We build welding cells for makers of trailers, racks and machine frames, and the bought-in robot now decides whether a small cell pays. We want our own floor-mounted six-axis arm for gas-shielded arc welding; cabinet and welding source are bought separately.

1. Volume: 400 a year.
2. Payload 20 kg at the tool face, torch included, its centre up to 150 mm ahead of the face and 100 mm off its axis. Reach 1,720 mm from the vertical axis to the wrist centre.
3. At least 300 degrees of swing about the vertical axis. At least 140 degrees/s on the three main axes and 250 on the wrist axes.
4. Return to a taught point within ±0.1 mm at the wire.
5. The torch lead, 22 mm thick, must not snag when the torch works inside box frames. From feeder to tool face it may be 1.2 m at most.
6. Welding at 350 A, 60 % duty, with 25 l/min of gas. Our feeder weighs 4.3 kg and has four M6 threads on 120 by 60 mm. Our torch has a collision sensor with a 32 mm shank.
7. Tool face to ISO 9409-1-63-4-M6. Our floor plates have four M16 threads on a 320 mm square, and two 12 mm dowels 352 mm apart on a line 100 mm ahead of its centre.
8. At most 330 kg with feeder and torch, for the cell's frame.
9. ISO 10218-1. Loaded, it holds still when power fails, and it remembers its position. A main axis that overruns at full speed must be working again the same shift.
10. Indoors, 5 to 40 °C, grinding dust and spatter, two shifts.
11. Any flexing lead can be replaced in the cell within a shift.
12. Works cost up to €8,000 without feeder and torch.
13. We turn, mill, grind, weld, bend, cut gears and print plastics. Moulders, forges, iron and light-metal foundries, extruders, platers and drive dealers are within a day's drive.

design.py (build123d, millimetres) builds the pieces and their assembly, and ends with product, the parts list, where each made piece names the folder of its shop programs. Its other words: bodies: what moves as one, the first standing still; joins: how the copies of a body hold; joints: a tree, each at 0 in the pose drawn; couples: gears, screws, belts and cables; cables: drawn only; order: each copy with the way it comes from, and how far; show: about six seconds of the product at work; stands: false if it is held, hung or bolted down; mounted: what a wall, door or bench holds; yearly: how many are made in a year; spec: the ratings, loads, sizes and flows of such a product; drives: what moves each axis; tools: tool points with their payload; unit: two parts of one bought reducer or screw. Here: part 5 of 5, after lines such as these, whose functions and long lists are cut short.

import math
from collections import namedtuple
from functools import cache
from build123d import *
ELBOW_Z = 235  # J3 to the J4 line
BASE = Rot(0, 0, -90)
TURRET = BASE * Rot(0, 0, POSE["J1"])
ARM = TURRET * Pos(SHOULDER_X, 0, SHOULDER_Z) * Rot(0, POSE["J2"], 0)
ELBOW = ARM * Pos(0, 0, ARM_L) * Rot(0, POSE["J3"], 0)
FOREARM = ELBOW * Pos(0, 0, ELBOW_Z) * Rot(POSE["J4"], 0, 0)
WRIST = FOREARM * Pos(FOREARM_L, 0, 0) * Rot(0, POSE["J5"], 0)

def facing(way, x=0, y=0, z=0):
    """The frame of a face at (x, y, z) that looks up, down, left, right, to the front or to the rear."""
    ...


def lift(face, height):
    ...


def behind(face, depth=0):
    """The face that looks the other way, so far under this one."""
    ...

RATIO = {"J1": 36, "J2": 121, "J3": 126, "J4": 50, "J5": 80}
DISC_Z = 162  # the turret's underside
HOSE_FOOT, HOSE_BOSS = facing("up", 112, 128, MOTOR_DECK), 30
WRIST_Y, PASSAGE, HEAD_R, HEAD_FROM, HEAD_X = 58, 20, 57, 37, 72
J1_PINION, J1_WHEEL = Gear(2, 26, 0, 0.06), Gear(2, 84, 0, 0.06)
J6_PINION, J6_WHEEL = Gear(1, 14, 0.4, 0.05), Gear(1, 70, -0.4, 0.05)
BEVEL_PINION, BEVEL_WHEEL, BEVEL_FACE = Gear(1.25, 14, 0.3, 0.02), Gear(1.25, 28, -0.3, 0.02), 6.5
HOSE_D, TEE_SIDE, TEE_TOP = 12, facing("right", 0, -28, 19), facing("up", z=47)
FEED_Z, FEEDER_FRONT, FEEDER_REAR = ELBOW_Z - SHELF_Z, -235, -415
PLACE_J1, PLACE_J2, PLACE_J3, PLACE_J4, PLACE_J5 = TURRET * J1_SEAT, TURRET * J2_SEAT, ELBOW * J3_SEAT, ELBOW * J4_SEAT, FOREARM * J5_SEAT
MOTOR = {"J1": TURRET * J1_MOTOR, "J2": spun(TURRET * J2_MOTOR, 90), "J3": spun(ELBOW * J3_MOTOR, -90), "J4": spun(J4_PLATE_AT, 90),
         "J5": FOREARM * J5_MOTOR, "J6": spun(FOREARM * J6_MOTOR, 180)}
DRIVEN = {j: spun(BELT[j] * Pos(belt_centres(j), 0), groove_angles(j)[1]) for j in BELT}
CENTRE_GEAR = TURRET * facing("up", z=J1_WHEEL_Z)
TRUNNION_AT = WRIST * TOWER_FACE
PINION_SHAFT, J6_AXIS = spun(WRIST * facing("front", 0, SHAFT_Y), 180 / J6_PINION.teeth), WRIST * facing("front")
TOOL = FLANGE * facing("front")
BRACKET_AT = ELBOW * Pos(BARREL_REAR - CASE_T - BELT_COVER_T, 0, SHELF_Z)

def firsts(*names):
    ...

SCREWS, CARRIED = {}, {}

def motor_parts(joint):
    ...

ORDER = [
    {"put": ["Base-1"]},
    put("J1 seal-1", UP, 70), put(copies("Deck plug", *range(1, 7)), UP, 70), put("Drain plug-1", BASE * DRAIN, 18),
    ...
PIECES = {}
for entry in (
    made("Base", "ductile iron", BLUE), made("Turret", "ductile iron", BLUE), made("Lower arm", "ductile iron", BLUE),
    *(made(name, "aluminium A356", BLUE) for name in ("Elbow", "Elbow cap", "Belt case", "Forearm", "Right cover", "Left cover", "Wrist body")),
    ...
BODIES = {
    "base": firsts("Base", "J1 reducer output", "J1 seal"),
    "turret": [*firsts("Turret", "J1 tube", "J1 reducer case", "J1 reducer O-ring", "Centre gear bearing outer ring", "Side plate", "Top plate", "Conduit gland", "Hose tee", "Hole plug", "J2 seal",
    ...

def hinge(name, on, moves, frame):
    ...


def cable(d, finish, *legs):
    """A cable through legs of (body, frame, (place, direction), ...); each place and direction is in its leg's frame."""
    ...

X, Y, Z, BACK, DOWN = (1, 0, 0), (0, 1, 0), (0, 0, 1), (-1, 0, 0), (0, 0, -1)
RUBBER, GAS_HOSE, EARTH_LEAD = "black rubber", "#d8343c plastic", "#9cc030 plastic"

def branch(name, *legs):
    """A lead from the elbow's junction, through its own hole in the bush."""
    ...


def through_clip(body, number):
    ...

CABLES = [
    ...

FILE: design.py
    branch("feeder", ("elbow", ELBOW, ((50, -104, 239), (-1, 0.1, 0)), ((-42, -80, 208), (-1, 0.3, -0.5))), ("elbow", BRACKET_AT, ((FEEDER_FRONT, -45, 27), BACK))),
    cable(22, "#3c3c3e rubber", ("elbow", BRACKET_AT, ((FEEDER_FRONT + 98, 0, FEED_Z), X)), ("elbow", ELBOW, ((40, 0, ELBOW_Z + 6), X), ((200, 0, ELBOW_Z + 6), X)),
          ("forearm", FOREARM, ((330, 0, 6), X), ((520, 0, 2), (1, 0, 0.08)), ((670, 0, 36), (1, 0, 0.15))), ("wrist", WRIST, ((44, 0, 0), X)), ("flange", TOOL, ((0, 0, 34), Z))),
    # The gas hose is clipped along the lower arm, with a loop at J3 and one at J2.
    cable(HOSE_D, GAS_HOSE, ("elbow", BRACKET_AT, ((FEEDER_REAR, -50, 27), BACK)), ("elbow", ELBOW, ((-417, -72, 80), (0.2, -0.5, -1))),
          ("lower arm", ARM, ((-338, -115, 425), (1, -0.9, 0.2)), ((-180, -102, 539), (1, 0, -0.1))), through_clip("lower arm", 3), through_clip("lower arm", 2),
          ("lower arm", ARM, ((-124, -54, 219), (-0.7, -0.1, -1))), ("turret", TURRET, ((-226, -2, 670), (0.1, 1, 0.9)), ((1, 26, 639), (1, -0.1, -1))), through_clip("turret", 1),
          ("turret", TURRET, ((80, 40, 420), (0.3, 0.6, -1)), ((106, 114, 335), (0.2, 0.6, -1))), ("turret", TURRET * HOSE_FOOT * TEE_TOP, ((0, 0, 2), DOWN), ((0, 0, -15), DOWN))),
]

J6_SPUR, J6_BEVEL = J6_WHEEL.teeth / J6_PINION.teeth, BEVEL_WHEEL.teeth / BEVEL_PINION.teeth

PRESSED = {"Base": firsts("J1 seal"), "Connector plate": firsts("Earth stud"), "Turret": firsts("J1 tube", "J2 seal"),
           "Centre gear": firsts("Centre gear bearing inner ring"), "Elbow": firsts("J3 seal", "Lead bush"), "Elbow cap": firsts("Spout liner"),
           "Sleeve pulley": firsts("Sleeve bearing inner ring"), "Forearm": firsts("Cheek bearing outer ring", "J4 bush"),
           "Trunnion": firsts("Cheek bearing inner ring", "Cross bearing outer ring"), "Bevel pinion": firsts("Cross bearing inner ring", "Pulley bearing inner ring"),
           "Wrist body": firsts("Wrist dowel", "Sealing cap", "J6 inner seal", "Shaft bearing outer ring", "Needle bearing outer ring"), "Wrist ring": firsts("J6 seal"),
           "Pinion shaft": firsts("Cross pin", "Shaft bearing inner ring", "Needle bearing inner ring"), "Spindle": ["Dowel-1"], "Tool flange": firsts("Tool dowel"), "Torch bracket": ["Dowel-2"],
           **{f"J{n} reducer output": [f"Output dowel-{n}"] for n in (1, 2, 3, 4)}}

product = {
    "name": "Six-axis welding robot",
    "yearly": 400,
    "pieces": PIECES,
    "bodies": {name: members + CARRIED.get(name, []) for name, members in BODIES.items()},
    "joins": [*([copy, f"{host}-1", "press"] for host, members in PRESSED.items() for copy in members), *([f"Lead coupling-{n}", f"Lead clip-{n}", "clamp"] for n in (1, 2)),
              ["Hole plug-1", "Side plate-1", "snap"]],
    "joints": [  # The ranges of J1 to J6 are the controller's. Padded stops stand just beyond those of J1 to J3.
        hinge("J1", "base", "turret", BASE * facing("up", z=DISC_Z)), hinge("J2", "turret", "lower arm", behind(PLACE_J2)), hinge("J3", "lower arm", "elbow", behind(PLACE_J3)),
        hinge("J4", "elbow", "forearm", PLACE_J4), hinge("J5", "forearm", "wrist", WRIST * facing("left")), hinge("J6", "wrist", "flange", lift(J6_AXIS, HEAD_X)),
        *(hinge(name, on, name, frame) for name, on, frame in (
            ("J1 centre gear", "turret", CENTRE_GEAR), ("J1 rotor", "turret", behind(MOTOR["J1"])), ("J2 rotor", "turret", behind(MOTOR["J2"])), ("J3 rotor", "elbow", behind(MOTOR["J3"])),
            ("J4 input", "elbow", PLACE_J4), ("J4 rotor", "elbow", behind(MOTOR["J4"])), ("J5 input", "forearm", DRIVEN["J5"]), ("J5 rotor", "forearm", MOTOR["J5"]),
            ("J6 pinion shaft", "wrist", lift(PINION_SHAFT, 30)), ("J6 cross shaft", "wrist", TRUNNION_AT), ("J6 rotor", "forearm", MOTOR["J6"])))],
    "couples": [
        {"follows": "J1 centre gear", "drive": "J1", "ratio": -RATIO["J1"], "between": ["J1 reducer input-1", "J1 reducer output-1"], "unit": True},
        {"follows": "J1 rotor", "drive": "J1 centre gear", "ratio": -J1_WHEEL.teeth / J1_PINION.teeth, "between": ["J1 pinion-1", "Centre gear-1"]},
        {"follows": "J2 rotor", "drive": "J2", "ratio": RATIO["J2"], "between": ["J2 reducer input-1", "J2 reducer output-1"], "unit": True},
        {"follows": "J3 rotor", "drive": "J3", "ratio": -RATIO["J3"], "between": ["J3 reducer input-1", "J3 reducer output-1"], "unit": True},
        {"follows": "J4 input", "drive": "J4", "ratio": -RATIO["J4"], "between": ["J4 reducer input-1", "J4 reducer output-1"], "unit": True},
        {"follows": "J4 rotor", "drive": "J4 input", "between": ["J4 pulley-1", "Sleeve pulley-1"], "belt": "J4 belt-1"},
        {"follows": "J5 input", "drive": "J5", "ratio": -RATIO["J5"], "between": ["J5 reducer input-1", "J5 reducer output-1"], "unit": True},
        {"follows": "J5 rotor", "drive": "J5 input", "between": ["Pulley 28-1", "Plain pulley 28-1"], "belt": "J5 belt-1"},
        {"follows": "J6 pinion shaft", "drive": "J6", "ratio": -J6_SPUR, "between": ["Pinion shaft-1", "Spindle-1"]},
        {"follows": "J6 cross shaft", "drive": "J6 pinion shaft", "ratio": -J6_BEVEL, "between": ["Bevel pinion-1", "Bevel gear-1"]},
        {"follows": "J6 rotor", "drive": "J6 cross shaft", "between": ["Pulley 18-1", "Pulley 50-1"], "belt": "J6 belt-1"}],
    # J4: 2.39 N m gives 4.1 at the reducer's input, of which its seals and mesh take 1.4; after the losses under load, 100 N m are left at the joint.
    "drives": [{"joint": joint, "by": [motor_parts(joint)[0], motor_parts(joint)[3]], "rated": rated, "peak": peak, "speed": speed, "brake": True, **({"with": "J5"} if joint == "J6" else {})}
               for joint, rated, peak, speed in (("J1", 1000, 2450, 160), ("J2", 1200, 3000, 160), ("J3", 410, 1020, 170), ("J4", 70, 210, 300), ("J5", 63, 137, 340), ("J6", 30, 60, 520))],
    "tools": [{"on": "Tool flange-1", "at": list(TOOL.position), "payload_kg": 20}],
    "cables": CABLES,
    "order": ORDER,
    "show": [{"move": {"J1": -60, "J2": 30, "J3": 0, "J4": -4, "J5": -12, "J6": -110}, "seconds": 1.3},
             {"move": {"J1": -45, "J2": 62, "J3": -8, "J4": 30, "J5": -42, "J6": -110}, "seconds": 0.9},
             {"move": {"J1": -10, "J2": 48, "J3": 16, "J4": -4, "J5": -48, "J6": 0}, "seconds": 1.3, "steady": True},
             {"move": {"J1": 25, "J2": 62, "J3": -8, "J4": -38, "J5": -42, "J6": 110}, "seconds": 1.3, "steady": True},
             {"move": {"J1": 0, "J2": 0, "J3": 0, "J4": 0, "J5": 0, "J6": 0}, "seconds": 1.4}],
    "stands": False,
    "mounted": ["Base-1"],
    "spec": {"grams": 295000,
             "mates": [["Tool flange-1", "PCD 63"]],
             "flows": [{"of": "argon", "bar": 4, "in": list(lift(TURRET * HOSE_FOOT * TEE_SIDE, -2).position), "out": list(lift(TURRET * HOSE_FOOT * TEE_TOP, -2).position), "bore": 5}]},
}
